**Kick-off: small air cylinder with bracket**

A builder of assembly machines needs a compact air cylinder on its own bracket, to shift a small slide. The machines run two shifts. Their fitters set and repair them on site, so a worn cylinder must come out without disturbing the mounting on the machine.

**Work**
- 10 mm stroke; 62 N forward and 45 N back at 0.5 MPa.
- Supply 0.06 to 0.7 MPa, moving from the lowest pressure; proof 1.05 MPa.
- The slide weighs 0.4 kg and has its own guide. Speed 50 to 500 mm/s, set separately each way without tools.
- Aim for ten million cycles.
- Indoors, 5 to 50 °C, light oil mist.

**What it meets**
- A flat machine plate. Its straight front edge locates the unit. Two M4 screws from below, 7.5 and 32.5 mm behind that edge, reach 6 mm into the unit.
- The slide's fork, 9.5 mm thick with a 10.5 mm slot. It straddles the line of push from above, and its tines reach 8 mm below that line. The line lies 20.5 mm above the plate. The fork's centre moves from 19.5 to 9.5 mm behind the front edge.
- M5 thread on the rod, M5 air ports, 4 mm tube.
- A 24 V DC controller input, 5 to 40 mA, for a signal at the forward end. A second signal may be wanted later.

**Room**
- 100 mm long, 70 mm above the plate, 25 mm wide. Air connections may reach 20 mm from the centreline. The space behind is open.
- At most 220 g, without tubes and lead.

**Business**
- 1,000 a year. A middle-priced product: cost counts, but not ahead of life.
- The maker is a precision machining shop. It will pay for one small, simple mould and no other dies. One person assembles at a bench.

The machine guards the slide and dumps the air on an emergency stop.

The designer's answer:

**1. 62 N asks for a 15 mm bore**

A cylinder that has to move briskly should use about 70% of its thrust. 62 / 0.7 = 89 N, and at 0.5 MPa that needs 177 mm², a 15 mm bore. A 12 mm bore gives 57 N and fails outright. With a 6 mm rod the return side has 148 mm²: 74 N, or 52 N at the same 70%.

**2. The end of the stroke is the worst load**

Steady thrust at 0.7 MPa is 124 N. The slide and about 36 g of rod assembly arrive at 0.5 m/s with 0.055 J. If the bumper gives 0.5 mm, its peak force is 2 × (0.055 + 124 × 0.0005) / 0.0005 ≈ 470 N. The air pushes the body the other way with 124 N, so about 340 N reaches the bracket. The return knock on the rear cover is about 430 N. The 0.5 mm is an estimate, to be tested.

**3. Hold the body by its nose**

Feet on the body would save two pieces, but every cylinder change would then disturb the mounting. I put a threaded nose through an L-bracket that stays on the plate. One nut holds the body, which leaves to the rear.

- The bracket is 6061-T6. Its 11 cm³ in steel would add about 57 g and take the unit to about 242 g, over the limit.
- The upright is 4.5 mm thick and 20 mm wide. At its root the stress is 340 × 12 / (20 × 4.5² / 6) = 60 MPa. A bent 3 mm sheet would see 136 MPa at the same lever, above the alloy's fatigue strength of about 97 MPa.
- The nut's corners swing 11.0 mm from the axis and the leg lies 10.5 mm below it. A relief 1.5 mm deep lets the nut turn and keeps the leg 10 mm thick over the foot threads. A 1 mm radius eases the upright's root.
- A lip hooks over the plate's front edge. It locates the bracket and takes the push-back of the forward stroke.

**4. Push the slide without guiding it**

A rod screwed rigidly to the slide would load its own bearing with every error of the slide's guide. A grooved spool gives the fork 0.5 mm of play along the rod and 0.25 mm to each side. The rod may then spin freely, and needs no anti-turn device. The price is lost motion: a 10 mm stroke would move the slide only 9.5 mm, so the rod travels 10.5 mm.

The spool is chromed C45 steel. Its 16 mm flanges clear the leg by 2.5 mm. A thin nut jams it on the rod's M5 thread, and it can be set up to 3.5 mm further back.

**5. Let the body be the bearing**

An aluminium body would save about 57 g but would want a bush in the nose and a hard bore. The mass limit allows brass C360, in which the stainless rod runs directly. The guide is 9.3 mm long with 0.04 mm of play.

The thinnest wall under pressure, between the switch groove and the rear cover's seat, is 1.0 mm. At proof pressure it carries 1.05 × 16 / (2 × 1.04) = 8 MPa.

**6. Split the piston round a magnet**

The position signal needs a magnet inside. A bonded ferrite ring sits on the piston's hub under a separate plate. The hub is 3.1 mm long and the magnet 3 mm, so the clamping force passes through brass and not through the brittle ring.

The piston screws onto an M4 spigot with thread locker. 1 N m gives 1 / (0.2 × 0.004) = 1,250 N of preload, well above the knock.

**7. Keep the seals away from edges and holes**

- The piston O-ring is squeezed 10% and is soft, for low friction. It enters through a 15.6 mm throat and a ramp.
- The front air passage lies ahead of the ring's travel, the rear one in the throat behind it. The ring crosses neither.
- The rod's lip seal sits in a closed groove in the nose. A screwed retainer would make fitting easier but would add a piece and length. I accept the fiddly fitting.
- The rear cover rests between a conical step and a 16 mm circlip. A screwed cover would need more length for its thread.
- Each urethane bumper has four notches. Without them a landed piston would first feel air only outside the bumper, on about 45 of its 177 mm².

**8. Buy the speed control and the signal**

Two M5 elbow controllers throttle the exhaust and are set by knob. Their ports are 22 mm apart. An elbow reaches 16.4 mm and its neighbour's housing 4.8 mm, so each can swing past the other when that one is turned away, as long as its own tube is out.

A 4 mm reed switch lies in a groove beside the port ridge. A steel clamp presses on its solid resin and ends where the glass begins. The other side has the same groove and a spare clamp.

**9. Making 1,000 a year**

- Body: profile, ports and cross holes milled in drawn flat bar, then nose and bore turned, so that no burr is left in the bore. Nickel-plated.
- Bracket: milled from flat bar of its own 20 mm width in three set-ups, then polished.
- Rod: both ends turned and threaded, sliding length ground to 5.96 mm.
- Piston, plate, cover and spool: turned from bar. Mounting nut: from hexagon bar.
- Switch clamps: milled on the end of a flat bar.
- Bumper: the one moulded piece. A single shape serves both ends, and one mould half holds all of it.
- Bought: seals, magnet, circlip, rod nut, clamp screws, switch, controllers.

**10. Assembly and service**

1. Put the plate and gasket on the spigot and the magnet on the hub. Screw the piston on to 1 N m.
2. Snap on the bumpers and fit the piston ring.
3. Grease the bore. Squeeze the rod seal oval and feed it in through the nose.
4. Insert the rod, the cover with its O-ring and the circlip from the rear. Test for leaks.
5. Stand the mounting nut in the relief, feed the nose through and tighten to 10 N m with thread locker.
6. Jam rod nut and spool.
7. Clamp the switch, screw in the controllers, aim the elbows and set the needles.

For service, take off spool and rod nut, spin the mounting nut free and draw the body back. The circlip opens it for new seals.

**11. Check against the brief**

- Stroke: met at low speed. The rod travels 10.5 mm, which leaves 10.5 − 0.5 = 10 mm at the fork. With a 10 mm stroke the play would let the fork stop up to 0.25 mm short at each end. At 500 mm/s the slide may coast through the play, up to 0.5 mm too far; where the fork stops at each end is to be tested. If it coasts, play and stroke must both shrink.
- Force: met. The thrust is 88 N out and 74 N back, which leaves 26 and 29 N above the targets for friction and acceleration.
- Start at 0.06 MPa: to be tested. The return side has only 8.9 N to beat friction. If it sticks, the piston ring needs less squeeze.
- Proof pressure: walls met, 8 MPa against a yield of at least 124 MPa; leakage to be tested.
- Speed range: to be tested. Separate setting without tools: met.
- Ten million cycles: to be tested. With an estimated notch factor of 1.5, the bracket's root sees about 91 MPa against 97. This thin margin rests on estimates and doesn't show the life: the upright must be thicker, or the measured knock prove lower.
- Oil mist and temperature: nitrile and urethane suit them; seal life to be tested.
- Fit to plate, fork, threads and tube: met. The M4 holes lie 7.5 and 32.5 mm behind the lip, tapped 6.5 mm deep for 6; the rod's axis is 20.5 mm up.
- Length: met, 86.5 mm of 100, or 96 mm with the rear elbow turned back. Height above the plate: met, 61.7 mm of 70 with the needles wide open. Width: met, 22.2 mm of 25 over the clamp screws. Elbows: met, 17 mm of 20 from the centreline.
- Mass: met by estimate, 185 g of 220.
- Forward signal: the switch takes the input's 24 V DC and 40 mA; whether it works at 5 mA must be checked with its maker. The reed should switch in the last 1.5 to 2 mm, to be tested.
- Second signal: provided for. To report the rear end, the spare clamp must move to the front cross hole and the switch be reversed, with its lead leaving at the front. To be tested.
- Exchange without disturbing the mounting: met.
- One person at a bench: to be tried. The 9 mm rod seal must pass a 6.4 mm mouth; if it suffers, the nose needs a retainer.
- Tooling: met, one mould. Price: not costed.

Two more limits remain. The rod must not carry the slide's weight; I estimate about 2 N across the spool as its limit. And only friction keeps the round nose from turning in the bracket, so a hard blow can twist the body. This stays open: a pin between the two must be added.

design.py (build123d, millimetres) builds the pieces and their assembly, and ends with product, the parts list, where each made piece names the folder of its shop programs. Its other words: bodies: what moves as one, the first standing still; joins: how the copies of a body hold; joints: a tree, each at 0 in the pose drawn; stops: copies that meet at the end of a range; cables: drawn only; order: each copy with the way it comes from, and how far; show: about six seconds of the product at work; stands: false if it is held, hung or bolted down; mounted: what a wall, door or bench holds; part_of: the larger machine; carries: the load of its use; yearly: how many are made in a year; spec: the ratings, loads, sizes and flows of such a product; drives: what moves each axis; tools: tool points with their payload. Part 1 of 2:

FILE: design.py
"""Double-acting pin cylinder, 15 mm bore x 10.5 mm stroke, on an L-bracket, with two speed controllers, a reed switch and a spool."""
import math

from build123d import *


# Along the rod, x = 0 is the body's shoulder on the bracket.
BORE = 15
STROKE = 10.5  # 10 at the fork, which has 0.5 of play in the spool
ROD_OUT = 9  # how far the rod stands out of its stroke
WORKING_BAR, HIGHEST_BAR, PROOF_BAR = 5, 7, 10.5
EDGE = 0.3  # broken edges and lead-ins

# Bracket
BRACKET_W = 20
LEG_L, LEG_T = 50, 10
AXIS_OVER_LEG = 10.5
UPRIGHT_T, UPRIGHT_TOP = 4.5, 10
RELIEF_W, RELIEF_DEPTH = 5, 1.5  # the mounting nut turns in it; over the leg its corners can't
RELIEF_R = 1  # keeps the upright's root under its fatigue strength at the 340 N knock of a full-load stroke
LIP_W, LIP_H = 2.5, 3  # locates the bracket on the machine's edge
LEG_CORNER_R = 0.6
NOSE_HOLE = 14.2
FOOT_X = (15, 40)  # two blind M4 holes under the leg
FOOT_THREAD, FOOT_PITCH, FOOT_TAP_DEPTH, FOOT_DRILL_DEPTH = 4, 0.7, 6.5, 7.8
LEG_TOP = -AXIS_OVER_LEG
LEG_BOTTOM = LEG_TOP - LEG_T
AXIS_Z = LIP_H - LEG_BOTTOM

# Body, outside
BODY_L, BODY_W = 36.5, 20
BODY_BOTTOM, BODY_BEVEL = -10, 3.5
SHOULDER_Z = 7.2
RIDGE_W, RIDGE_TOP = 10, 15.5
BODY_EDGE = 0.2  # along the shoulders and the ridge
SWITCH_D, SWITCH_Y = 4, 6.1  # a round groove at each side of the ridge, for a 4 mm reed switch
SWITCH_Z = SHOULDER_Z + SWITCH_D / 2
CROSS_X, CROSS_Z = (-15, -21), 13.2  # tapped through, for the far and the near switch clamp
NOSE_D, NOSE_PITCH, NOSE_L, NOSE_CHAMFER = 14, 1, 9.5, 0.7  # M14 x 1
NOSE_PILOT = 2.5  # plain length that centres in the bracket
PORT_X = (-7, -29)  # front port, rear port
PORT_D, PORT_PITCH = 5, 0.8  # M5 air ports

# Body, inside
PORT_TAP_DEPTH, PORT_DRILL_DEPTH = 4.6, 5.9
PASSAGE_D = 1.5
PASSAGE_X = (PORT_X[0], -28.7)  # the piston seal crosses neither: one lies ahead of its travel, one in the throat
GUIDE_D = 6
MOUTH_D, SEAL_EDGE = 6.4, 0.2  # the mouth clears the rod, which runs only in the greased guide; the rod seal meets broken edges
ROD_GROOVE_D, ROD_GROOVE_W, ROD_GROOVE_X = 9, 2.4, 7.5  # rod seal groove and its front wall
POCKET_D, POCKET_L = 9, 1  # takes the piston plate's boss
SEAT_D = 16  # rear cover's seat
SEAT_LEAD_D, SEAT_LEAD_L = 16.6, 0.6  # eases the cover seal into the mouth and out of the circlip groove
THROAT_D, THROAT_END = 15.6, -27.7  # wider than the piston seal; the rear port opens into it
BORE_LEAD_L = 1.1  # 15 degree ramp from the throat that eases the piston seal in, ISO 3601-2
CIRCLIP_GROOVE_D, CIRCLIP_GROOVE_W, CIRCLIP_LAND = 16.8, 1.1, 1.2  # DIN 472 16 x 1
CIRCLIP_X = -BODY_L + CIRCLIP_LAND + CIRCLIP_GROOVE_W

# Rear cover
COVER_D = 15.95
COVER_GROOVE_D, COVER_GROOVE_W = 14.5, 1.4
COVER_REAR_LAND, COVER_FRONT_LAND = 0.8, 2.5  # the front land spans the circlip groove and guides the cover before its seal is squeezed
COVER_T = COVER_REAR_LAND + COVER_GROOVE_W + COVER_FRONT_LAND
COVER_RING_Z = COVER_REAR_LAND + COVER_GROOVE_W / 2
COVER_HUB_D, COVER_HUB_L = 7, 2
COVER_EDGE = 0.1  # on the circlip's side
COVER_POCKET_L = 0.8  # takes the piston's boss, so that only the bumper lands; it gives 0.5 at full speed and load
COVER_RING = (14.5, 1)  # bore and cord
COVER_FACE = CIRCLIP_X + COVER_T
SEAT_CONE = [(COVER_FACE - EDGE - (d - COVER_D) / 2, d) for d in (SEAT_D, THROAT_D)]  # x and diameter of the step that the cover's chamfer stops on

# Piston, piston plate and bumpers
PISTON_D = 14.9
PISTON_GROOVE_D, PISTON_GROOVE_W = 12.3, 2
PISTON_RING = (12, 1.5)  # bore and cord; squeezed 10%, soft and greased, so that the rod starts at 0.06 MPa
PISTON_REAR_LAND, PISTON_FRONT_LAND = 2.2, 1.2  # the rear land keeps the seal off the ramp when the bumper gives
PISTON_T = PISTON_REAR_LAND + PISTON_GROOVE_W + PISTON_FRONT_LAND
PISTON_RING_Z = PISTON_REAR_LAND + PISTON_GROOVE_W / 2
HUB_D, HUB_L = 8.85, 3.1  # carries the magnet
PLATE_T = 1.5
PILOT_HOLE, PILOT_HOLE_L, PILOT_EDGE = 4.5, 2.1, 0.2  # centres plate and piston on the spigot
GLAND_D, GLAND_L, GLAND_LEAD_D, GLAND_LEAD_L = 6.1, 1.6, 6.6, 0.4  # in the hub's face, closed by the plate
GLAND_RING = (4.5, 1)  # bore and cord; seals the spigot between the two chambers
PIN_HOLE_D, PIN_HOLE_L, PIN_CIRCLE = 1.5, 1.5, 10.5  # two holes for the pin driver that tightens the piston
NECK_D, NECK_L, BARB_D, BARB_L = 7.6, 0.7, 8.4, 0.5  # the boss that a bumper snaps on
BOSS_L = NECK_L + BARB_L
BUMPER_D, BUMPER_T, BUMPER_RECESS_D = 13, 1.5, 8.8
VENTS, VENT_W, VENT_DEPTH = 4, 1.5, 0.6  # let air past a landed bumper
BUMPER_DRAFT = 2
MAGNET_D, MAGNET_HOLE, MAGNET_T = 14, 9, 3  # bonded ferrite: 4 mT at the reed with the rod out, under 1 mT over the inner 7 mm of the stroke
FRONT_WALL = COVER_FACE + 2 * BUMPER_T + PISTON_T + HUB_L + PLATE_T + STROKE

# Rod
ROD_D = 5.96  # 6 mm, less the running clearance
ROD_END_L, ROD_TAPER_L = 14, 1  # thread, run-out and the taper that eases the rod through its seal
ROD_THREAD, ROD_PITCH, ROD_THREAD_L, ROD_TIP_CHAMFER = 5, 0.8, 12, 0.5  # M5
ROD_TIP_IN = 24  # tip ahead of the shoulder, retracted
SPIGOT_D, SPIGOT_ENTRY, SPIGOT_LEAD_L = 4.48, 0.8, 0.4  # the pilot, its reach past the gland, and the taper that eases the gasket onto it
SPIGOT_THREAD, SPIGOT_PITCH, SPIGOT_CHAMFER = 4, 0.7, 0.45  # M4, into the piston
PISTON_THREAD_TOP = PISTON_T + HUB_L - GLAND_L - PILOT_HOLE_L
SPIGOT_PILOT_L = BOSS_L + PLATE_T + GLAND_L + SPIGOT_ENTRY
SPIGOT_L = 2 * BOSS_L + PLATE_T + HUB_L + PISTON_T
SPIGOT_THREAD_L = BOSS_L + PISTON_THREAD_TOP + EDGE
PISTON_X = COVER_FACE + BUMPER_T + ROD_OUT  # the piston's rear face
PLATE_X = PISTON_X + PISTON_T + HUB_L
ROD_X = PLATE_X + PLATE_T + BOSS_L  # the rod's shoulder
ROD_L = ROD_TIP_IN + ROD_OUT - ROD_X
ROD_SLIDING_L = ROD_L - ROD_END_L
ROD_SEAL_L, ROD_SEAL_LIP = 2, 0.15

# Nuts and spool
MOUNT_NUT_AF, MOUNT_NUT_T, MOUNT_NUT_TURN = 19, 4, 22
ROD_NUT_AF, ROD_NUT_T, ROD_NUT_TURN = 8, 3.2, 60
NUT_BEVEL, BEVEL_RUN_OUT = 30, 0.1  # the bevel starts just inside the flats
SPOOL_X, SPOOL_TURN = 27.75, -32
FLANGE_D, FLANGE_AF = 16, 13
REAR_FLANGE_T, FRONT_FLANGE_T = 4, 3
WAIST_D, WAIST_L = 10, 10
SPOOL_L = REAR_FLANGE_T + WAIST_L + FRONT_FLANGE_T
SPOOL_TAP_DEPTH = 10

# Switch and its clamps
CLAMP_L, CLAMP_T = 6, 4
CLAMP_TOP, CLAMP_BOTTOM = 15.4, 7.4
CLAMP_HOLE = 2.7
HEEL_H, HEEL_RELIEF = 0.6, 0.2  # the clamp rocks on its heel and presses the switch into the groove
SCREW_D, SCREW_PITCH, SCREW_L, SCREW_HEAD_D, SCREW_HEAD_H = 2.5, 0.45, 8, 5, 2.1
SWITCH_X, SWITCH_L = -25, 22  # its rear end; the reed closes in the last 1.5 to 2 mm of the way out
REED_D, REED_L, REED_AT = 1.8, 7, 13  # the glass lies ahead of the clamp, which bears on solid resin
REED_BORE = REED_D + 0.1
POTTING_D, POTTING_L, POTTING_PLAY = 3.2, 7, 0.04  # the case's wide end
LAMP_BOARD, LAMP_BOARD_AT = (3, 0.8, 4), 2  # carries lamp and resistor
LEAD_D, CORE_D, STRAND_D, STRIPPED_L = 2.6, 1.2, 0.6, 1.5

# Speed controller; z = 0 is the port's face
STUD_L = 3.3
GASKET_D, GASKET_T = 8, 0.8
GASKET_FREE_T = 1  # before the stem squeezes it
ELBOW_D, ELBOW_BOTTOM, ELBOW_TOP = 9.6, 1.2, 13.3
HEX_AF, HEX_TOP = 8, 16
STEM_BOSS_D, STEM_TOP = 6.4, 17
LOCK_NUT_D, LOCK_NUT_T, LOCK_NUT_TEETH = 8, 2.3, 30
KNOB_D, KNOB_TOP_D, KNOB_BOTTOM, KNOB_H, KNOB_RIBS = 5, 4.6, 20, 3.6, 14
SOCKET_Z, SOCKET_D, SOCKET_L, SOCKET_BLEND = 8.4, 9.3, 13.2, 0.5
COLLAR_D, COLLAR_T, COLLAR_END = 9, 1.7, 16.4
COLLAR_NECK_D, COLLAR_TRAVEL = 7.6, 0.5
TUBE_D = 4  # 4 mm air tube
STEM_TURN, ELBOW_TURN = (-68, -52), (-31, -52)  # front, rear
STEM_D, STEM_WAIST_D, STEM_BARB_D, STEM_BARB_TOP = 6.9, 5.6, 7.4, 1.6
ELBOW_BORE = 7
STEM_RING, STEM_RING_Z, STEM_GROOVE_D, STEM_GROOVE_W = (5.3, 1), (2.8, 11.5), 5.4, 1.4
CUP_ROOT_D, CUP_Z, CUP_H = 4.2, 5.4, 1.5
STEM_HOLE_D, STEM_HOLE_Z = 1.2, (4.5, 8)  # by-pass hole, throttle hole
STUD_BORE, SEAT_BORE, SEAT_Z = 2, 1.5, 7
NEEDLE_BORE, NEEDLE_THREAD, NEEDLE_PITCH, NEEDLE_THREAD_Z = 2.6, 3, 0.35, 12.4
NEEDLE_TURNS, NEEDLE_OPEN = 8, 2  # turns in all, turns from shut as set
NEEDLE_LIFT = NEEDLE_OPEN * NEEDLE_PITCH
NEEDLE_RING, NEEDLE_RING_Z = (1.6, 0.6), 9.9
KNOB_HOLE_D, KNOB_HOLE_L = 2.2, 2.6
SOCKET_BORE, SOCKET_FLOOR, TUBE_STOP, SOCKET_PASSAGE = 7.2, 7.4, 4.8, 2.5
TUBE_SEAL_L, TUBE_SEAL_SQUEEZE, GRIP_T = 1.8, 0.3, 0.2
GUIDE_BORE, SLEEVE_D = 5.7, 5.6

# Bore circlip DIN 472 16 x 1
CIRCLIP_T, CIRCLIP_LUG, CIRCLIP_B, CIRCLIP_HOLE, CIRCLIP_GAP = 1, 3.8, 2, 1.7, 4.2

UP = (Align.CENTER, Align.CENTER, Align.MIN)
DOWN = (Align.CENTER, Align.CENTER, Align.MAX)


def half_section(points):
    """A sketch through (diameter, z) points, to be revolved about Z."""
    with BuildSketch(Plane.XZ) as section:
        Polygon(*[(d / 2, z) for d, z in points], align=None)
    return section.sketch


def bevel_height(across_flats):
    """How far a hexagon's bevel runs down its corners."""
    return across_flats / 2 * (1 / math.cos(math.radians(30)) - 1) * math.tan(math.radians(NUT_BEVEL))


def corners(across_flats):
    return across_flats / math.cos(math.radians(30))


def make_bracket():
    lip_bottom = LEG_BOTTOM - LIP_H
    relief_end, relief_floor = UPRIGHT_T + RELIEF_W, LEG_TOP - RELIEF_DEPTH
    with BuildPart() as bracket:
        with BuildSketch(Plane.XZ):
            Polygon((0, LEG_BOTTOM), (LEG_L - LIP_W, LEG_BOTTOM), (LEG_L - LIP_W, lip_bottom), (LEG_L, lip_bottom), (LEG_L, LEG_TOP),
                    (relief_end, LEG_TOP), (relief_end, relief_floor), (UPRIGHT_T, relief_floor), (UPRIGHT_T, UPRIGHT_TOP), (0, UPRIGHT_TOP), align=None)
        extrude(amount=BRACKET_W / 2, both=True)
        fillet(bracket.edges().filter_by(Axis.Z).group_by(Axis.X)[-1], LEG_CORNER_R)
        fillet(bracket.edges().filter_by(Axis.Y).filter_by_position(Axis.Z, relief_floor - 0.01, relief_floor + 0.01).sort_by(Axis.X)[0], RELIEF_R)
        chamfer(bracket.edges().group_by(Axis.Z)[-1], EDGE)
        leg_rim = bracket.edges().filter_by_position(Axis.Z, LEG_TOP - 0.01, LEG_TOP + 0.01)
        chamfer(leg_rim.filter_by(lambda e: e.center().X > relief_end + 1), EDGE)
        with Locations(Plane.YZ.rotated((0, 180, 0))):
            CounterSinkHole(NOSE_HOLE / 2, NOSE_HOLE / 2 + EDGE, UPRIGHT_T, 90)
        with Locations(*[Location((x, 0, LEG_BOTTOM), (180, 0, 0)) for x in FOOT_X]):
            CounterSinkHole(FOOT_THREAD / 2, FOOT_THREAD / 2 + EDGE, FOOT_TAP_DEPTH, 90)
            Cylinder((FOOT_THREAD - FOOT_PITCH) / 2, FOOT_DRILL_DEPTH, align=DOWN, mode=Mode.SUBTRACT)
    return bracket.part


def make_body():
    side, ridge = BODY_W / 2, RIDGE_W / 2
    rear, groove_rear = -BODY_L, ROD_GROOVE_X - ROD_GROOVE_W
    with BuildPart() as body:
        with BuildSketch(Plane.YZ) as profile:
            Polygon((0, BODY_BOTTOM), (side - BODY_BEVEL, BODY_BOTTOM), (side, BODY_BOTTOM + BODY_BEVEL), (side, SHOULDER_Z),
                    (SWITCH_Y, SHOULDER_Z), (ridge, SWITCH_Z), (ridge, RIDGE_TOP), (0, RIDGE_TOP), align=None)
            chamfer([v for v in profile.vertices() if (v.X, v.Y) in ((side, SHOULDER_Z), (ridge, RIDGE_TOP))], BODY_EDGE)
            with Locations((SWITCH_Y, SWITCH_Z)):
                Circle(SWITCH_D / 2, mode=Mode.SUBTRACT)
            mirror(about=Plane.YZ)
        extrude(amount=-BODY_L)
        with BuildSketch(Plane.YZ):
            Circle(NOSE_D / 2)
        extrude(amount=NOSE_L)
        chamfer(body.edges().group_by(Axis.X)[-1], NOSE_CHAMFER)
        # From the rear: circlip groove, cover seat, throat, bore, pocket, rod guide, seal groove, mouth
        with BuildSketch(Plane.XY):
            Polygon(*[(x, d / 2) for x, d in (
                (rear, 0), (rear, SEAT_LEAD_D), (rear + SEAT_LEAD_L, SEAT_D), (rear + CIRCLIP_LAND, SEAT_D),
                (rear + CIRCLIP_LAND, CIRCLIP_GROOVE_D), (CIRCLIP_X, CIRCLIP_GROOVE_D), (CIRCLIP_X, SEAT_LEAD_D), (CIRCLIP_X + SEAT_LEAD_L, SEAT_D),
                *SEAT_CONE, (THROAT_END, THROAT_D), (THROAT_END + BORE_LEAD_L, BORE), (FRONT_WALL, BORE),
                (FRONT_WALL, POCKET_D), (FRONT_WALL + POCKET_L, POCKET_D), (FRONT_WALL + POCKET_L, GUIDE_D + 4 * EDGE), (FRONT_WALL + POCKET_L + 2 * EDGE, GUIDE_D),
                (groove_rear - SEAL_EDGE, GUIDE_D), (groove_rear, GUIDE_D + 2 * SEAL_EDGE), (groove_rear, ROD_GROOVE_D), (ROD_GROOVE_X, ROD_GROOVE_D),
                (ROD_GROOVE_X, MOUTH_D + 2 * SEAL_EDGE), (ROD_GROOVE_X + SEAL_EDGE, MOUTH_D),
                (NOSE_L - SEAL_EDGE, MOUTH_D), (NOSE_L, MOUTH_D + 2 * SEAL_EDGE), (NOSE_L, 0))], align=None)
        revolve(axis=Axis.X, mode=Mode.SUBTRACT)
        with Locations(*[(x, 0, RIDGE_TOP) for x in PORT_X]):
            CounterSinkHole(PORT_D / 2, PORT_D / 2 + EDGE, PORT_TAP_DEPTH, 90)
            Cylinder((PORT_D - PORT_PITCH) / 2, PORT_DRILL_DEPTH, align=DOWN, mode=Mode.SUBTRACT)
        with Locations(*[(x, 0, 0) for x in PASSAGE_X]):
            Cylinder(PASSAGE_D / 2, RIDGE_TOP, align=UP, mode=Mode.SUBTRACT)
        with Locations(*[Location((x, way * ridge, CROSS_Z), (-90 * way, 0, 0)) for x in CROSS_X for way in (-1, 1)]):
            CounterSinkHole(SCREW_D / 2, SCREW_D / 2 + EDGE / 2, ridge, 90)
    return body.part


def hexagon_bevel(across_flats, face, way):
    """The ring that a hexagon's bevel takes off at the face that looks along way."""
    beyond = 2 * corners(across_flats) - across_flats
    return half_section([(across_flats - BEVEL_RUN_OUT, face), (beyond - BEVEL_RUN_OUT, face - way * 2 * bevel_height(across_flats)), (beyond, face)])


def hexagon_nut(across_flats, thickness, thread):
    with BuildPart() as nut:
        with BuildSketch():
            RegularPolygon(across_flats / 2, 6, major_radius=False)
        extrude(amount=thickness)
        for face, way in ((0, -1), (thickness, 1)):
            revolve(hexagon_bevel(across_flats, face, way), Axis.Z, mode=Mode.SUBTRACT)
        Hole(thread / 2)
        chamfer(nut.edges().filter_by(GeomType.CIRCLE).group_by(SortBy.RADIUS)[0], EDGE)
    return nut.part


def make_mounting_nut():
    return hexagon_nut(MOUNT_NUT_AF, MOUNT_NUT_T, NOSE_D)


def make_rod_nut():
    return hexagon_nut(ROD_NUT_AF, ROD_NUT_T, ROD_THREAD)


def make_rod():
    """z = 0 is the shoulder that the piston plate bears on; the piston screws onto the spigot below it."""
    with BuildPart() as rod:
        revolve(half_section([(0, -SPIGOT_L), (SPIGOT_THREAD, -SPIGOT_L), (SPIGOT_THREAD, -SPIGOT_PILOT_L - SPIGOT_LEAD_L), (SPIGOT_D, -SPIGOT_PILOT_L), (SPIGOT_D, 0),
                              (ROD_D, 0), (ROD_D, ROD_SLIDING_L), (ROD_THREAD, ROD_SLIDING_L + ROD_TAPER_L), (ROD_THREAD, ROD_L), (0, ROD_L)]), Axis.Z)
        chamfer(rod.edges().group_by(Axis.Z)[-1], ROD_TIP_CHAMFER)
        chamfer(rod.edges().group_by(Axis.Z)[0], SPIGOT_CHAMFER)
    return rod.part


def bumper_boss(face, way):
    """The neck and barb that hold a bumper, from the piston's face outward."""
    return [(NECK_D, face), (NECK_D, face + way * NECK_L), (BARB_D, face + way * NECK_L), (BARB_D, face + way * (BOSS_L - EDGE)), (BARB_D - 2 * EDGE, face + way * BOSS_L)]


def make_piston():
    """z = 0 is the rear face; the magnet's hub points to +z. Inside, from the hub: gland, pilot hole, thread."""
    top = PISTON_T + HUB_L
    with BuildPart() as piston:
        revolve(half_section([*bumper_boss(0, -1), (SPIGOT_THREAD, -BOSS_L), (SPIGOT_THREAD, PISTON_THREAD_TOP - (PILOT_HOLE - SPIGOT_THREAD) / 2), (PILOT_HOLE, PISTON_THREAD_TOP),
                              (PILOT_HOLE, top - GLAND_L), (GLAND_D, top - GLAND_L), (GLAND_D, top - GLAND_LEAD_L), (GLAND_LEAD_D, top),
                              (HUB_D - 2 * EDGE, top), (HUB_D, top - EDGE), (HUB_D, PISTON_T), (PISTON_D, PISTON_T), (PISTON_D, 0)]), Axis.Z)
        chamfer(piston.edges().filter_by(GeomType.CIRCLE).group_by(SortBy.RADIUS)[-1], EDGE)
        with BuildSketch(Plane.XY.offset(PISTON_RING_Z)):
            Circle(PISTON_D)
            Circle(PISTON_GROOVE_D / 2, mode=Mode.SUBTRACT)
        extrude(amount=PISTON_GROOVE_W / 2, both=True, mode=Mode.SUBTRACT)
        with PolarLocations(PIN_CIRCLE / 2, 2):
            Cylinder(PIN_HOLE_D / 2, PIN_HOLE_L, align=UP, mode=Mode.SUBTRACT)
    return piston.part


def make_piston_plate():
    """z = 0 is the face toward the magnet."""
    top = PLATE_T + BOSS_L
    with BuildPart() as plate:
        revolve(half_section([(PILOT_HOLE, 0), (PISTON_D, 0), (PISTON_D, PLATE_T), *bumper_boss(PLATE_T, 1), (PILOT_HOLE + 2 * PILOT_EDGE, top), (PILOT_HOLE, top - PILOT_EDGE)]), Axis.Z)
        chamfer(plate.edges().filter_by(GeomType.CIRCLE).group_by(SortBy.RADIUS)[-1], EDGE)
    return plate.part


def make_bumper():
    """z = 0 lies on the piston; the vented face strikes."""
    lean = 2 * math.tan(math.radians(BUMPER_DRAFT))
    with BuildPart() as bumper:
        revolve(half_section([(NECK_D, 0), (BUMPER_D, 0), (BUMPER_D - lean * BUMPER_T, BUMPER_T), (BUMPER_RECESS_D + lean * (BUMPER_T - NECK_L), BUMPER_T),
                              (BUMPER_RECESS_D, NECK_L), (NECK_D + lean * NECK_L, NECK_L)]), Axis.Z)
        with BuildSketch(Plane.XY.offset(BUMPER_T)):
            with PolarLocations((BUMPER_D + NECK_D) / 4, VENTS, 180 / VENTS):
                Rectangle(BUMPER_D - NECK_D, VENT_W)
        extrude(amount=-VENT_DEPTH, taper=BUMPER_DRAFT, mode=Mode.SUBTRACT)
    return bumper.part


def make_rear_cover():
    """z = 0 bears on the circlip; the hub points to the rear."""
    with BuildPart() as cover:
        Cylinder(COVER_D / 2, COVER_T, align=UP)
        chamfer(cover.edges().group_by(Axis.Z)[0], COVER_EDGE)
        chamfer(cover.edges().group_by(Axis.Z)[-1], EDGE)
        Cylinder(COVER_HUB_D / 2, COVER_HUB_L, align=DOWN)
        chamfer(cover.edges().group_by(Axis.Z)[0], EDGE)
        with Locations((0, 0, COVER_T)):
            Hole(POCKET_D / 2, COVER_POCKET_L)
        with BuildSketch(Plane.XY.offset(COVER_RING_Z)):
            Circle(COVER_D)
            Circle(COVER_GROOVE_D / 2, mode=Mode.SUBTRACT)
        extrude(amount=COVER_GROOVE_W / 2, both=True, mode=Mode.SUBTRACT)
    return cover.part


def make_spool():
    """z = 0 is the face that the rod nut jams on."""
    with BuildPart() as spool:
        Cylinder(FLANGE_D / 2, SPOOL_L, align=UP)
        with BuildSketch(Plane.XY.offset(REAR_FLANGE_T)):
            Circle(FLANGE_D)
            Circle(WAIST_D / 2, mode=Mode.SUBTRACT)
        extrude(amount=WAIST_L, mode=Mode.SUBTRACT)
        chamfer(spool.edges().filter_by(GeomType.CIRCLE).group_by(SortBy.RADIUS)[-1], EDGE)
        Box(2 * FLANGE_D, FLANGE_AF, SPOOL_L, align=UP, mode=Mode.INTERSECT)
        with Locations(Location((0, 0, 0), (180, 0, 0))):
            CounterSinkHole(ROD_THREAD / 2, ROD_THREAD / 2 + EDGE, SPOOL_TAP_DEPTH, 90)
        with Locations((0, 0, SPOOL_L)):
            CounterSinkHole((ROD_THREAD - ROD_PITCH) / 2, ROD_THREAD / 2, SPOOL_L, 90)
    return spool.part


def make_switch_clamp():
    """x = 0 lies on the ridge, y = 0 is the screw's height; the hook goes round the switch."""
    top, bottom = CLAMP_TOP - CROSS_Z, CLAMP_BOTTOM - CROSS_Z
    seat_x, seat_y, seat_r = SWITCH_Y - RIDGE_W / 2, SWITCH_Z - CROSS_Z, SWITCH_D / 2
    with BuildPart() as clamp:
        with BuildSketch():
            with BuildLine():
                Polyline((seat_x, seat_y + seat_r), (HEEL_RELIEF, seat_y + seat_r), (HEEL_RELIEF, top - HEEL_H - 2 * HEEL_RELIEF), (0, top - HEEL_H), (0, top),
                         (CLAMP_T, top), (CLAMP_T, bottom), (seat_x + seat_r, bottom), (seat_x + seat_r, seat_y))
                CenterArc((seat_x, seat_y), seat_r, 0, 90)
            make_face()
        extrude(amount=CLAMP_L / 2, both=True)
        with Locations(Plane.YZ.offset(CLAMP_T)):
            CounterSinkHole(CLAMP_HOLE / 2, CLAMP_HOLE / 2 + EDGE / 2, CLAMP_T, 90)
    return clamp.part


# Standard parts
def make_clamp_screw():
    with BuildPart() as screw:
        Cylinder(SCREW_HEAD_D / 2, SCREW_HEAD_H, align=UP)
        fillet(screw.edges().group_by(Axis.Z)[-1], 1.2)
        Cylinder(SCREW_D / 2, SCREW_L, align=DOWN)
        chamfer(screw.edges().group_by(Axis.Z)[0], EDGE)
        with BuildSketch(Plane.XY.offset(SCREW_HEAD_H)):
            Rectangle(2.7, 0.6)
            Rectangle(0.6, 2.7)
        extrude(amount=-1.3, mode=Mode.SUBTRACT)
    return screw.part


def o_ring(bore, cord):
    with BuildPart() as ring:
        Torus((bore + cord) / 2, cord / 2)
    return ring.part


def make_piston_seal():
    """As it sits: stretched into its groove, and pressed as far by the root as by the bore."""
    cord = PISTON_RING[1]
    return o_ring((PISTON_GROOVE_D + BORE) / 2 - cord, cord)


def make_piston_gasket():
    return o_ring(*GLAND_RING)


def make_cover_seal():
    return o_ring(*COVER_RING)


def make_rod_seal():
    """A U-cup: the heel lies on z = 0, the lips open to +z."""
    inner, outer, tall = GUIDE_D, ROD_GROOVE_D, ROD_SEAL_L
    middle = (inner + outer) / 2
    with BuildPart() as seal:
        revolve(half_section([(inner + 0.2, 0), (outer - 0.1, 0), (outer - 0.1, 0.4 * tall), (outer + 2 * ROD_SEAL_LIP, 0.85 * tall), (outer - 0.2, tall), (middle + 0.7, tall),
                              (middle, 0.45 * tall), (middle - 0.7, tall), (inner + 0.2, tall), (inner - 2 * ROD_SEAL_LIP, 0.85 * tall), (inner + 0.2, 0.4 * tall)]), Axis.Z)
    return seal.part


def make_magnet():
    with BuildPart() as magnet:
        Cylinder(MAGNET_D / 2, MAGNET_T, align=UP)
        Hole(MAGNET_HOLE / 2)
        fillet(magnet.edges().filter_by(GeomType.CIRCLE), 0.2)
    return magnet.part


def make_circlip():
    outer = CIRCLIP_GROOVE_D / 2
    reach, across = outer - CIRCLIP_LUG + CIRCLIP_HOLE, CIRCLIP_GAP / 2 + CIRCLIP_HOLE
    turn = math.asin(across / reach)
    with BuildPart() as ring:
        with BuildSketch() as flat:
            Circle(outer + CIRCLIP_B)
            with Locations((0, -0.2 * CIRCLIP_B)):
                Circle(outer - 0.8 * CIRCLIP_B, mode=Mode.SUBTRACT)  # the ring thins toward its lugs
            with Locations(Location((0, 0, 0), (0, 0, math.degrees(turn)))):
                with Locations((-CIRCLIP_GAP / 4, -outer)):
                    Rectangle(2 * CIRCLIP_HOLE + CIRCLIP_GAP / 2, 2 * CIRCLIP_LUG)
            mirror(about=Plane.YZ)
            Circle(outer, mode=Mode.INTERSECT)
            Rectangle(CIRCLIP_GAP, 2 * outer, align=(Align.CENTER, Align.MAX), mode=Mode.SUBTRACT)
            fillet(flat.vertices(), 0.2 * CIRCLIP_B)
            with Locations(*[(side * across, -reach * math.cos(turn)) for side in (-1, 1)]):
                Circle(CIRCLIP_HOLE / 2, mode=Mode.SUBTRACT)  # for the pliers
        extrude(amount=CIRCLIP_T)
    return ring.part


# Reed switch, a bought unit: capsule and lamp board are potted in the case; the lead leaves at z = 0
def make_switch_case():
    with BuildPart() as case:
        Cylinder(SWITCH_D / 2, SWITCH_L, align=UP)
        chamfer(case.edges().filter_by(GeomType.CIRCLE), EDGE)
        Cylinder(REED_BORE / 2, REED_AT + REED_L, align=UP, mode=Mode.SUBTRACT)
        Cylinder(POTTING_D / 2, POTTING_L, align=UP, mode=Mode.SUBTRACT)
    return case.part


def make_potting():
    with BuildPart() as potting:
        Cylinder((POTTING_D - POTTING_PLAY) / 2, POTTING_L, align=UP)
        Cylinder((REED_BORE - POTTING_PLAY) / 2, REED_AT, align=UP)
        with Locations((0, 0, LAMP_BOARD_AT)):
            Box(POTTING_D, *LAMP_BOARD[1:], align=UP, mode=Mode.SUBTRACT)
    return potting.part


def make_reed_capsule():
    with BuildPart() as capsule:
        Cylinder(REED_D / 2, REED_L, align=UP)
        fillet(capsule.edges().filter_by(GeomType.CIRCLE), REED_D / 3)
    return capsule.part


def make_lamp_board():
    with BuildPart() as board:
        Box(*LAMP_BOARD, align=UP)
    return board.part


# Speed controller, a bought unit. Supply air folds the check cup aside; exhaust air must pass the needle.
def make_stem():
    low, high = STEM_RING_Z
    half = STEM_GROOVE_W / 2
    with BuildPart() as stem:
        with BuildSketch(Plane.XY.offset(ELBOW_TOP)):
            RegularPolygon(HEX_AF / 2, 6, major_radius=False)
        extrude(amount=HEX_TOP - ELBOW_TOP)
        revolve(hexagon_bevel(HEX_AF, HEX_TOP, 1), Axis.Z, mode=Mode.SUBTRACT)
        revolve(half_section([
            (0, -STUD_L), (PORT_D - PORT_PITCH, -STUD_L), (PORT_D, PORT_PITCH / 2 - STUD_L), (PORT_D, GASKET_T), (STEM_D, GASKET_T), (STEM_BARB_D, STEM_BARB_TOP), (STEM_D, STEM_BARB_TOP),
            (STEM_D, low - half), (STEM_GROOVE_D, low - half), (STEM_GROOVE_D, low + half), (STEM_D, low + half), (STEM_D, low + half + 0.4), (STEM_WAIST_D, low + half + 0.4),
            (STEM_WAIST_D, CUP_Z), (CUP_ROOT_D, CUP_Z), (CUP_ROOT_D, CUP_Z + CUP_H), (STEM_WAIST_D, CUP_Z + CUP_H),
            (STEM_WAIST_D, high - half - 0.6), (STEM_D, high - half - 0.6), (STEM_D, high - half), (STEM_GROOVE_D, high - half), (STEM_GROOVE_D, high + half), (STEM_D, high + half),
            (STEM_D, HEX_TOP), (STEM_BOSS_D, HEX_TOP), (STEM_BOSS_D, STEM_TOP), (0, STEM_TOP)]), Axis.Z)
        revolve(half_section([(0, -STUD_L), (STUD_BORE, -STUD_L), (STUD_BORE, SEAT_Z - 1), (SEAT_BORE, SEAT_Z - 0.7), (SEAT_BORE, SEAT_Z), (NEEDLE_BORE, SEAT_Z),
                              (NEEDLE_BORE, NEEDLE_THREAD_Z), (NEEDLE_THREAD, NEEDLE_THREAD_Z), (NEEDLE_THREAD, STEM_TOP), (0, STEM_TOP)]), Axis.Z, mode=Mode.SUBTRACT)
        with Locations(*[(0, 0, z) for z in STEM_HOLE_Z]):
            Cylinder(STEM_HOLE_D / 2, STEM_D, rotation=(0, 90, 0), mode=Mode.SUBTRACT)
    return stem.part


def make_elbow():
    with BuildPart() as elbow:
        with Locations((0, 0, ELBOW_BOTTOM)):
            Cylinder(ELBOW_D / 2, ELBOW_TOP - ELBOW_BOTTOM, align=UP, rotation=(0, 0, 180))
        fillet(elbow.edges().group_by(Axis.Z)[0], 0.7)
        with BuildSketch(Plane.YZ):
            with Locations((0, SOCKET_Z)):
                Circle(SOCKET_D / 2)
        extrude(amount=SOCKET_L)
        fillet(elbow.edges().filter_by(GeomType.BSPLINE), SOCKET_BLEND)
        fillet(elbow.edges().group_by(Axis.X)[-1], EDGE)
        Hole(ELBOW_BORE / 2)
        Cylinder(STEM_BARB_D / 2 + 0.05, STEM_BARB_TOP, align=UP, mode=Mode.SUBTRACT)
        for d, start in ((SOCKET_PASSAGE, 0), (TUBE_D + 0.1, TUBE_STOP), (SOCKET_BORE, SOCKET_FLOOR)):
            with Locations(Location((start, 0, SOCKET_Z), (0, 90, 0))):
                Cylinder(d / 2, SOCKET_L, align=UP, mode=Mode.SUBTRACT)
    return elbow.part


def make_needle():
    seat, thread = SEAT_Z + NEEDLE_LIFT, NEEDLE_THREAD_Z + NEEDLE_LIFT
    shank, (ring_bore, ring_cord) = NEEDLE_BORE - 0.1, NEEDLE_RING
    low, high = NEEDLE_RING_Z - 0.7 * ring_cord, NEEDLE_RING_Z + 0.7 * ring_cord
    with BuildPart() as needle:
        revolve(half_section([(0, seat - 1.4), (0.4, seat - 1.4), (SEAT_BORE, seat), (SEAT_BORE + 0.3, seat + 0.4), (SEAT_BORE + 0.3, low - 0.4), (shank, low - 0.3),
                              (shank, low), (ring_bore, low), (ring_bore, high), (shank, high), (shank, thread), (NEEDLE_THREAD, thread + EDGE), (NEEDLE_THREAD, KNOB_BOTTOM),
                              (KNOB_HOLE_D, KNOB_BOTTOM), (KNOB_HOLE_D, KNOB_BOTTOM + KNOB_HOLE_L), (0, KNOB_BOTTOM + KNOB_HOLE_L)]), Axis.Z)
    return needle.part


def make_knob():
    with BuildPart() as knob:
        Cone(KNOB_D / 2, KNOB_TOP_D / 2, KNOB_H, align=UP)
        fillet(knob.edges().group_by(Axis.Z)[-1], 0.4)
        with BuildSketch(Plane.XY.offset(0.4)):
            with PolarLocations(KNOB_D / 2 - 0.05, KNOB_RIBS):
                Circle(0.3)
        extrude(amount=KNOB_H, mode=Mode.SUBTRACT)
        Cylinder(KNOB_HOLE_D / 2, KNOB_HOLE_L, align=UP, mode=Mode.SUBTRACT)
    return knob.part


def make_lock_nut():
    with BuildPart() as nut:
        Cylinder(LOCK_NUT_D / 2, LOCK_NUT_T, align=UP)
        chamfer(nut.edges().filter_by(GeomType.CIRCLE), EDGE)
        with BuildSketch():
            with PolarLocations(LOCK_NUT_D / 2 + 0.05, LOCK_NUT_TEETH):
                RegularPolygon(EDGE, 4)
        extrude(amount=LOCK_NUT_T, mode=Mode.SUBTRACT)
        Hole(NEEDLE_THREAD / 2)
    return nut.part


def make_check_cup():
    """Its lip points down, toward the cylinder."""
    with BuildPart() as cup:
        revolve(half_section([(CUP_ROOT_D, 0), (CUP_ROOT_D + 1, 0), (CUP_ROOT_D + 1.2, 0.6 * CUP_H), (ELBOW_BORE - 0.5, 0), (ELBOW_BORE + 0.2, 0.2),
                              (STEM_WAIST_D + 0.4, CUP_H), (CUP_ROOT_D, CUP_H)]), Axis.Z)
    return cup.part


def make_stem_seal():
    return o_ring(*STEM_RING)


def make_needle_seal():
    return o_ring(*NEEDLE_RING)


def make_port_gasket():
    with BuildPart() as gasket:
        Cylinder(GASKET_D / 2, GASKET_FREE_T, align=UP)
        Hole(PORT_D / 2)
    return gasket.part


# The socket's pieces have z along the tube, from the stem's axis
def make_tube_seal():
    front = SOCKET_FLOOR + TUBE_SEAL_L + TUBE_SEAL_SQUEEZE
    with BuildPart() as seal:
        revolve(half_section([(TUBE_D - 0.4, SOCKET_FLOOR + 0.3), (TUBE_D + 0.6, SOCKET_FLOOR), (SOCKET_BORE, SOCKET_FLOOR), (SOCKET_BORE + 0.3, SOCKET_FLOOR + TUBE_SEAL_L / 2),
                              (SOCKET_BORE, front), (TUBE_D + 1.8, front), (TUBE_D + 1, front - 1)]), Axis.Z)
    return seal.part


def make_grip_ring():
    rim = SOCKET_FLOOR + TUBE_SEAL_L + 1
    with BuildPart() as ring:
        revolve(half_section([(TUBE_D - 0.2, rim - 1), (SLEEVE_D, rim), (SOCKET_BORE - 0.6, rim), (SOCKET_BORE - 0.6, rim + GRIP_T), (SLEEVE_D - 0.1, rim + GRIP_T), (TUBE_D - 0.2, rim - 1 + GRIP_T)]), Axis.Z)
        with BuildSketch(Plane.XY.offset(rim - 1)):
            with PolarLocations(TUBE_D / 2, 8):
                Rectangle(SLEEVE_D - TUBE_D - 0.4, 0.3)
        extrude(amount=2, mode=Mode.SUBTRACT)
    return ring.part


def make_socket_guide():
    back, rim = SOCKET_FLOOR + TUBE_SEAL_L, SOCKET_FLOOR + TUBE_SEAL_L + 1 + GRIP_T
    with BuildPart() as guide:
        revolve(half_section([(SOCKET_BORE - 0.6, back), (SOCKET_BORE, back), (SOCKET_BORE, SOCKET_L), (GUIDE_BORE, SOCKET_L),
                              (GUIDE_BORE, rim + 1.8), (GUIDE_BORE + 0.5, rim + 1.8), (GUIDE_BORE + 0.5, rim), (SOCKET_BORE - 0.6, rim)]), Axis.Z)
    return guide.part


def make_release_collar():
    back, tip = COLLAR_END - COLLAR_T, SOCKET_FLOOR + TUBE_SEAL_L + 1 + GRIP_T
    bore = TUBE_D + 0.2
    with BuildPart() as collar:
        revolve(half_section([(bore, tip), (bore + 0.6, tip), (GUIDE_BORE + 0.4, tip + 1.8), (SLEEVE_D, tip + 1.8), (SLEEVE_D, SOCKET_L + COLLAR_TRAVEL),
                              (COLLAR_NECK_D, SOCKET_L + COLLAR_TRAVEL), (COLLAR_NECK_D, back), (COLLAR_D, back), (COLLAR_D, COLLAR_END), (bore, COLLAR_END)]), Axis.Z)
        mouth, rim = collar.edges().group_by(Axis.Z)[-1].sort_by(SortBy.RADIUS)
        fillet(rim, 0.7)
        fillet(mouth, 1.1)
    return collar.part


def on_rod(x, turn=0, way=1):
    """A place on the rod's axis, with the piece's z along it."""
    return Pos(x, 0, AXIS_Z) * Rot(turn, 0, 0) * Rot(0, 90 * way, 0)


def on_ports(z=0, turns=(0, 0)):
    """The same place in the front and in the rear controller."""
    return [Pos(x, 0, PORT_Z + z) * Rot(0, 0, turn) for x, turn in zip(PORT_X, turns)]

PORT_Z = AXIS_Z + RIDGE_TOP
SOCKETS = [place * Rot(0, 90, 0) for place in on_ports(SOCKET_Z, ELBOW_TURN)]
SWITCH_PLACE = Pos(SWITCH_X, SWITCH_Y, AXIS_Z + SWITCH_Z) * Rot(0, 90, 0)
CLAMPS = [Location((x, way * RIDGE_W / 2, AXIS_Z + CROSS_Z), (90, 90 * way, 0)) for x, way in zip(CROSS_X, (1, -1))]  # far, near

if __name__ == "__main__":
    bumper, switch_clamp, clamp_screw = make_bumper(), make_switch_clamp(), make_clamp_screw()
    stem, elbow, needle, knob, lock_nut = make_stem(), make_elbow(), make_needle(), make_knob(), make_lock_nut()
    check_cup, stem_seal, needle_seal, port_gasket = make_check_cup(), make_stem_seal(), make_needle_seal(), make_port_gasket()
    tube_seal, grip_ring, socket_guide, release_collar = make_tube_seal(), make_grip_ring(), make_socket_guide(), make_release_collar()
    assembly = Compound(children=[
        Location((0, 0, AXIS_Z)) * make_bracket(),  # Bracket-1
        Location((0, 0, AXIS_Z)) * make_body(),  # Body-1
        on_rod(UPRIGHT_T, MOUNT_NUT_TURN) * make_mounting_nut(),  # Mounting nut-1
        on_rod(ROD_GROOVE_X, way=-1) * make_rod_seal(),  # Rod seal-1
        on_rod(CIRCLIP_X) * make_rear_cover(),  # Rear cover-1
        on_rod(CIRCLIP_X + COVER_RING_Z) * make_cover_seal(),  # Cover seal-1
        on_rod(CIRCLIP_X - CIRCLIP_T, 90) * make_circlip(),  # Circlip-1
        on_rod(ROD_X) * make_rod(),  # Rod-1
        on_rod(PLATE_X) * make_piston_plate(),  # Piston plate-1
        on_rod(PISTON_X + PISTON_T) * make_magnet(),  # Magnet-1
        on_rod(PISTON_X) * make_piston(),  # Piston-1
        on_rod(PISTON_X + PISTON_RING_Z) * make_piston_seal(),  # Piston seal-1
        on_rod(PLATE_X - (GLAND_L + GLAND_LEAD_L) / 2) * make_piston_gasket(),  # Piston gasket-1
        on_rod(PLATE_X + PLATE_T) * bumper,  # Bumper-1
        on_rod(PISTON_X, way=-1) * bumper,  # Bumper-2
        on_rod(SPOOL_X - ROD_NUT_T, ROD_NUT_TURN) * make_rod_nut(),  # Rod nut-1
        on_rod(SPOOL_X, SPOOL_TURN) * make_spool(),  # Spool-1
        SWITCH_PLACE * make_switch_case(),  # Switch case-1
        SWITCH_PLACE * Pos(0, 0, REED_AT) * make_reed_capsule(),  # Reed capsule-1
        SWITCH_PLACE * Pos(0, 0, LAMP_BOARD_AT) * make_lamp_board(),  # Lamp board-1
        SWITCH_PLACE * make_potting(),  # Potting-1
        *[place * switch_clamp for place in CLAMPS],  # Switch clamp
        *[place * Location((CLAMP_T, 0, 0), (0, 90, 0)) * clamp_screw for place in CLAMPS],  # Clamp screw
        *[place * stem for place in on_ports(0, STEM_TURN)],  # Controller stem
        *[place * port_gasket for place in on_ports()],  # Port gasket
        *[place * stem_seal for z in STEM_RING_Z for place in on_ports(z)],  # Stem seal
        *[place * check_cup for place in on_ports(CUP_Z)],  # Check cup
        *[place * needle for place in on_ports()],  # Needle
        *[place * needle_seal for place in on_ports(NEEDLE_RING_Z)],  # Needle seal
        *[place * knob for place in on_ports(KNOB_BOTTOM)],  # Knob
        *[place * lock_nut for place in on_ports(STEM_TOP)],  # Lock nut
        *[place * elbow for place in on_ports(0, ELBOW_TURN)],  # Elbow
        *[place * tube_seal for place in SOCKETS],  # Tube seal
        *[place * grip_ring for place in SOCKETS],  # Grip ring
        *[place * socket_guide for place in SOCKETS],  # Socket guide
        *[place * release_collar for place in SOCKETS],  # Release collar
    ])


def thread(male, d, pitch, start, end):
    """A thread between two points, or two heights on the piece's z axis."""
    start, end = ([0, 0, p] if isinstance(p, (int, float)) else list(p) for p in (start, end))
    return {"male": male, "d": d, "pitch": pitch, "from": start, "to": end}


def push(bar, d=BORE):
    """The air's force in newtons."""
    return round(bar / 10 * math.pi * d ** 2 / 4)


CONTROLLER = "elbow speed controller M5, 4 mm tube, meter-out, 10 bar"
SWITCH = "reed switch 4 x 22, two-wire, 24 V DC 40 mA, closes at 2 to 2.5 mT, opens by 1.3 mT, potted, with lamp and lead"
STEM_PIECES = ("Controller stem", "Port gasket", "Check cup")
NEEDLE_PIECES = ("Needle", "Needle seal", "Knob")
ELBOW_PIECES = ("Elbow", "Tube seal", "Grip ring", "Socket guide", "Release collar")
SIDES = {"front": 1, "rear": 2}
RETRACTED, EXTENDED = -ROD_OUT, STROKE - ROD_OUT
SHUT, WIDE_OPEN = -360 * NEEDLE_OPEN, 360 * (NEEDLE_TURNS - NEEDLE_OPEN)
NUT_BACKED_OFF = 360 * NEEDLE_OPEN
SPOOL_FACE = [SPOOL_X + SPOOL_L, 0, AXIS_Z]
FORWARD, BACKWARD = [1, 0, 0], [-1, 0, 0]
LEAD_START = [SWITCH_X, SWITCH_Y, AXIS_Z + SWITCH_Z]
LEAD_LOOP = [  # one loose turn behind the rear controller: place, heading
    ([-BODY_L - 1, SWITCH_Y, AXIS_Z + SWITCH_Z], BACKWARD), ([-49, 8, 39], [-12, 6, 12]), ([-53, 12, 49], [1, 4, 16]), ([-48, 16, 57], [6, 3, 3]), ([-37, 21, 55], [5, 2, -5]),
    ([-34, 22, 43], [-2, -1, -7]), ([-51, 18, 28], [-5, 0, -2]), ([-68, 23, 34], [-4, 4, 9]), ([-65, 27, 47], [19, 3, 18]), ([-55, 28, 55], [7, 2, 6])]
LEAD_END, LEAD_HEADING = LEAD_LOOP[-1]
BROWN_CORE = [([-49, 31, 60], [9, 2, 3]), ([-36, 33, 61], [10, 2, 0])]
BLUE_CORE = [([-48, 30, 57], [10, 2, 0]), ([-31, 32, 57], [10, 1, 1])]


def copies(pieces, n):
    return [f"{piece}-{n}" for piece in pieces]


def controller(n):
    return [*copies((*STEM_PIECES, *NEEDLE_PIECES, *ELBOW_PIECES, "Lock nut", "Stem seal"), n), f"Stem seal-{n + 2}"]


def controller_joints(side, n):
    at = {"at": [PORT_X[n - 1], 0, PORT_Z], "axis": [0, 0, 1]}
    return [
        {"name": f"{side} needle", "type": "screw", "on": "frame", "moves": f"{side} needle", **at, "pitch": NEEDLE_PITCH, "range": [SHUT, WIDE_OPEN],
         "after": {f"{side} lock nut": NUT_BACKED_OFF}, "holds_by": [f"Lock nut-{n}", f"Controller stem-{n}"]},
        {"name": f"{side} lock nut", "type": "screw", "on": f"{side} needle", "moves": f"{side} lock nut", **at, "pitch": NEEDLE_PITCH, "range": [0, NUT_BACKED_OFF]},
        {"name": f"{side} elbow", "type": "hinge", "on": "frame", "moves": f"{side} elbow", **at, "holds_by": [f"Stem seal-{n}", f"Elbow-{n}"],
         **({"after": {"rear elbow": -90}} if side == "front" else {})},
    ]


product = {
    "name": "Pin cylinder 15 x 10.5 on an L-bracket, with speed controllers and reed switch",
    "yearly": 1000,
    "pieces": {
        "Bracket": {"folder": "bracket", "material": "aluminium 6061-T6", "finish": "polished aluminium"},
        "Body": {"folder": "body", "material": "brass C360", "finish": "nickel",
                 "threads": [thread(True, NOSE_D, NOSE_PITCH, (NOSE_L, 0, 0), (NOSE_PILOT, 0, 0)),
                             *[thread(False, PORT_D, PORT_PITCH, (x, 0, RIDGE_TOP), (x, 0, RIDGE_TOP - PORT_TAP_DEPTH)) for x in PORT_X],
                             *[thread(False, SCREW_D, SCREW_PITCH, (x, -RIDGE_W / 2, CROSS_Z), (x, RIDGE_W / 2, CROSS_Z)) for x in CROSS_X]]},
        "Mounting nut": {"folder": "mounting_nut", "material": "brass C360", "finish": "nickel", "threads": [thread(False, NOSE_D, NOSE_PITCH, 0, MOUNT_NUT_T)]},
        "Rod": {"folder": "rod", "material": "stainless steel 304", "finish": "stainless steel",
                "threads": [thread(True, ROD_THREAD, ROD_PITCH, ROD_L, ROD_L - ROD_THREAD_L), thread(True, SPIGOT_THREAD, SPIGOT_PITCH, -SPIGOT_L, SPIGOT_THREAD_L - SPIGOT_L)]},
        "Piston": {"folder": "piston", "material": "brass C360", "finish": "brass", "threads": [thread(False, SPIGOT_THREAD, SPIGOT_PITCH, PISTON_THREAD_TOP, -BOSS_L)]},
        "Piston plate": {"folder": "piston_plate", "material": "brass C360", "finish": "brass"},
        "Bumper": {"folder": "bumper", "material": "TPU", "finish": "#d8b25a rubber"},
        "Rear cover": {"folder": "rear_cover", "material": "brass C360", "finish": "nickel"},
        "Spool": {"folder": "spool", "material": "steel C45", "finish": "chrome", "threads": [thread(False, ROD_THREAD, ROD_PITCH, 0, SPOOL_TAP_DEPTH)]},
        "Switch clamp": {"folder": "switch_clamp", "material": "free-cutting steel 11SMnPb30", "finish": "blackened steel"},
        "Clamp screw": {"bought": f"ISO7045 M{SCREW_D}x{SCREW_L}", "finish": "blackened steel"},
        "Rod nut": {"bought": "hexagon thin nut JIS B 1181 type 3 M5", "material": "steel", "finish": "zinc steel", "grams": 0.9, "threads": [thread(False, ROD_THREAD, ROD_PITCH, 0, ROD_NUT_T)]},
        "Magnet": {"bought": f"ring magnet {MAGNET_D} x {MAGNET_HOLE} x {MAGNET_T}, magnetised along, bonded ferrite, Br 0.22 T", "material": "bonded ferrite magnet", "finish": "dark grey plastic", "grams": 0.95},
        "Circlip": {"bought": "bore circlip DIN 472 16 x 1, groove 16.8 x 1.1", "material": "spring steel", "finish": "blackened spring steel", "grams": 0.61},
        "Rod seal": {"bought": "pneumatic rod lip seal 6 x 9 x 2, NBR, greased, 10 bar", "material": "rubber NBR", "finish": "black rubber", "grams": 0.07},
        "Piston seal": {"bought": "ORING {}x{} NBR 60 Shore A, greased".format(*PISTON_RING), "material": "rubber NBR", "finish": "black rubber"},
        "Piston gasket": {"bought": "ORING {}x{}".format(*GLAND_RING), "material": "rubber NBR", "finish": "black rubber"},
        "Cover seal": {"bought": "ORING {}x{}".format(*COVER_RING), "material": "rubber NBR", "finish": "black rubber"},
        "Switch case": {"bought": SWITCH, "material": "PBT", "finish": "dark grey plastic", "grams": 0.4},
        "Reed capsule": {"bought": SWITCH, "material": "glass", "finish": "clear", "grams": 0.08},
        "Lamp board": {"bought": SWITCH, "material": "FR4", "finish": "green plastic", "grams": 0.02},
        "Potting": {"bought": SWITCH, "material": "epoxy resin", "finish": "black plastic", "grams": 0.02},
        "Controller stem": {"bought": CONTROLLER, "material": "brass", "finish": "nickel", "grams": 4.1,
                            "threads": [thread(True, PORT_D, PORT_PITCH, 0, -STUD_L), thread(False, NEEDLE_THREAD, NEEDLE_PITCH, STEM_TOP, NEEDLE_THREAD_Z)]},
        "Port gasket": {"bought": CONTROLLER, "material": "rubber NBR", "finish": "black rubber", "grams": 0.1},  # rubber on a steel core
        "Stem seal": {"bought": CONTROLLER, "material": "rubber NBR", "finish": "black rubber", "grams": 0.02},
        "Check cup": {"bought": CONTROLLER, "material": "rubber NBR", "finish": "black rubber", "grams": 0.03},
        "Needle": {"bought": CONTROLLER, "material": "brass", "finish": "nickel", "grams": 0.7,
                   "threads": [thread(True, NEEDLE_THREAD, NEEDLE_PITCH, NEEDLE_THREAD_Z + NEEDLE_LIFT, KNOB_BOTTOM)]},
        "Needle seal": {"bought": CONTROLLER, "material": "rubber NBR", "finish": "black rubber", "grams": 0.01},
        "Knob": {"bought": CONTROLLER, "material": "PBT", "finish": "#ece8ea plastic", "grams": 0.07},
        "Lock nut": {"bought": CONTROLLER, "material": "brass", "finish": "nickel", "grams": 0.75, "threads": [thread(False, NEEDLE_THREAD, NEEDLE_PITCH, 0, LOCK_NUT_T)]},
        "Elbow": {"bought": CONTROLLER, "material": "PBT", "finish": "#ebe5d6 plastic", "grams": 1},
        "Tube seal": {"bought": CONTROLLER, "material": "rubber NBR", "finish": "black rubber", "grams": 0.06},
        "Grip ring": {"bought": CONTROLLER, "material": "stainless steel", "finish": "stainless steel", "grams": 0.04},
        "Socket guide": {"bought": CONTROLLER, "material": "stainless steel", "finish": "stainless steel", "grams": 0.35},
        "Release collar": {"bought": CONTROLLER, "material": "acetal (POM)", "finish": "#dedee2 plastic", "grams": 0.17},
    },
    "bodies": {
        "frame": ["Bracket-1", "Body-1"],
        "rod": ["Rod-1", "Piston plate-1", "Magnet-1", "Piston-1", "Piston seal-1", "Piston gasket-1", "Bumper-1", "Bumper-2", "Rod nut-1", "Spool-1"],
        **{f"{side} needle": copies(NEEDLE_PIECES, n) for side, n in SIDES.items()},
        **{f"{side} lock nut": [f"Lock nut-{n}"] for side, n in SIDES.items()},
        **{f"{side} elbow": copies(ELBOW_PIECES, n) for side, n in SIDES.items()},
    },
    "joins": [
        ["Rod-1", "Piston-1", "glue"],  # high-strength thread locker on the M4 spigot
        ["Bumper-1", "Piston plate-1", "snap"],
        ["Bumper-2", "Piston-1", "snap"],
        ["Circlip-1", "Body-1", "snap"],  # closed with pliers and let spring into its groove
        ["Body-1", "Switch case-1", "clamp"],
        ["Switch clamp-1", "Switch case-1", "clamp"],
        ["Potting-1", "Switch case-1", "glue"],  # resin cast into the case by the switch's maker
        ["Lamp board-1", "Potting-1", "glue"],  # cast into that resin
        *[[f"Knob-{n}", f"Needle-{n}", "press"] for n in SIDES.values()],
        *[[f"Socket guide-{n}", f"Elbow-{n}", "press"] for n in SIDES.values()],
    ],
    "joints": [
        {"name": "rod", "type": "turn-slide", "on": "frame", "moves": "rod", "at": [0, 0, AXIS_Z], "axis": FORWARD, "range": {"slide": [RETRACTED, EXTENDED]}},
        *[joint for side, n in SIDES.items() for joint in controller_joints(side, n)],
    ],
    "stops": [
        {"joint": "rod.slide", "at": RETRACTED, "between": ["Bumper-2", "Rear cover-1"]},
        {"joint": "rod.slide", "at": EXTENDED, "between": ["Bumper-1", "Body-1"]},
        # Wide open, each needle ends on a retainer inside the bought controller
        *[{"joint": f"{side} needle", "at": SHUT, "between": [f"Needle-{n}", f"Controller stem-{n}"]} for side, n in SIDES.items()],
    ],
    # The forces are those of the push; the pull is 74 N rated and 104 N at the peak
    "drives": [{"joint": "rod.slide", "by": ["Body-1", "Piston-1"], "rated": push(WORKING_BAR), "peak": push(HIGHEST_BAR), "speed": 500, "brake": False}],
    # The payload is the mass that the spool drives along the machine's own guide; as on any pin cylinder, the rod is no slideway.
    "tools": [{"on": "Spool-1", "at": SPOOL_FACE, "payload_kg": 0.4}],
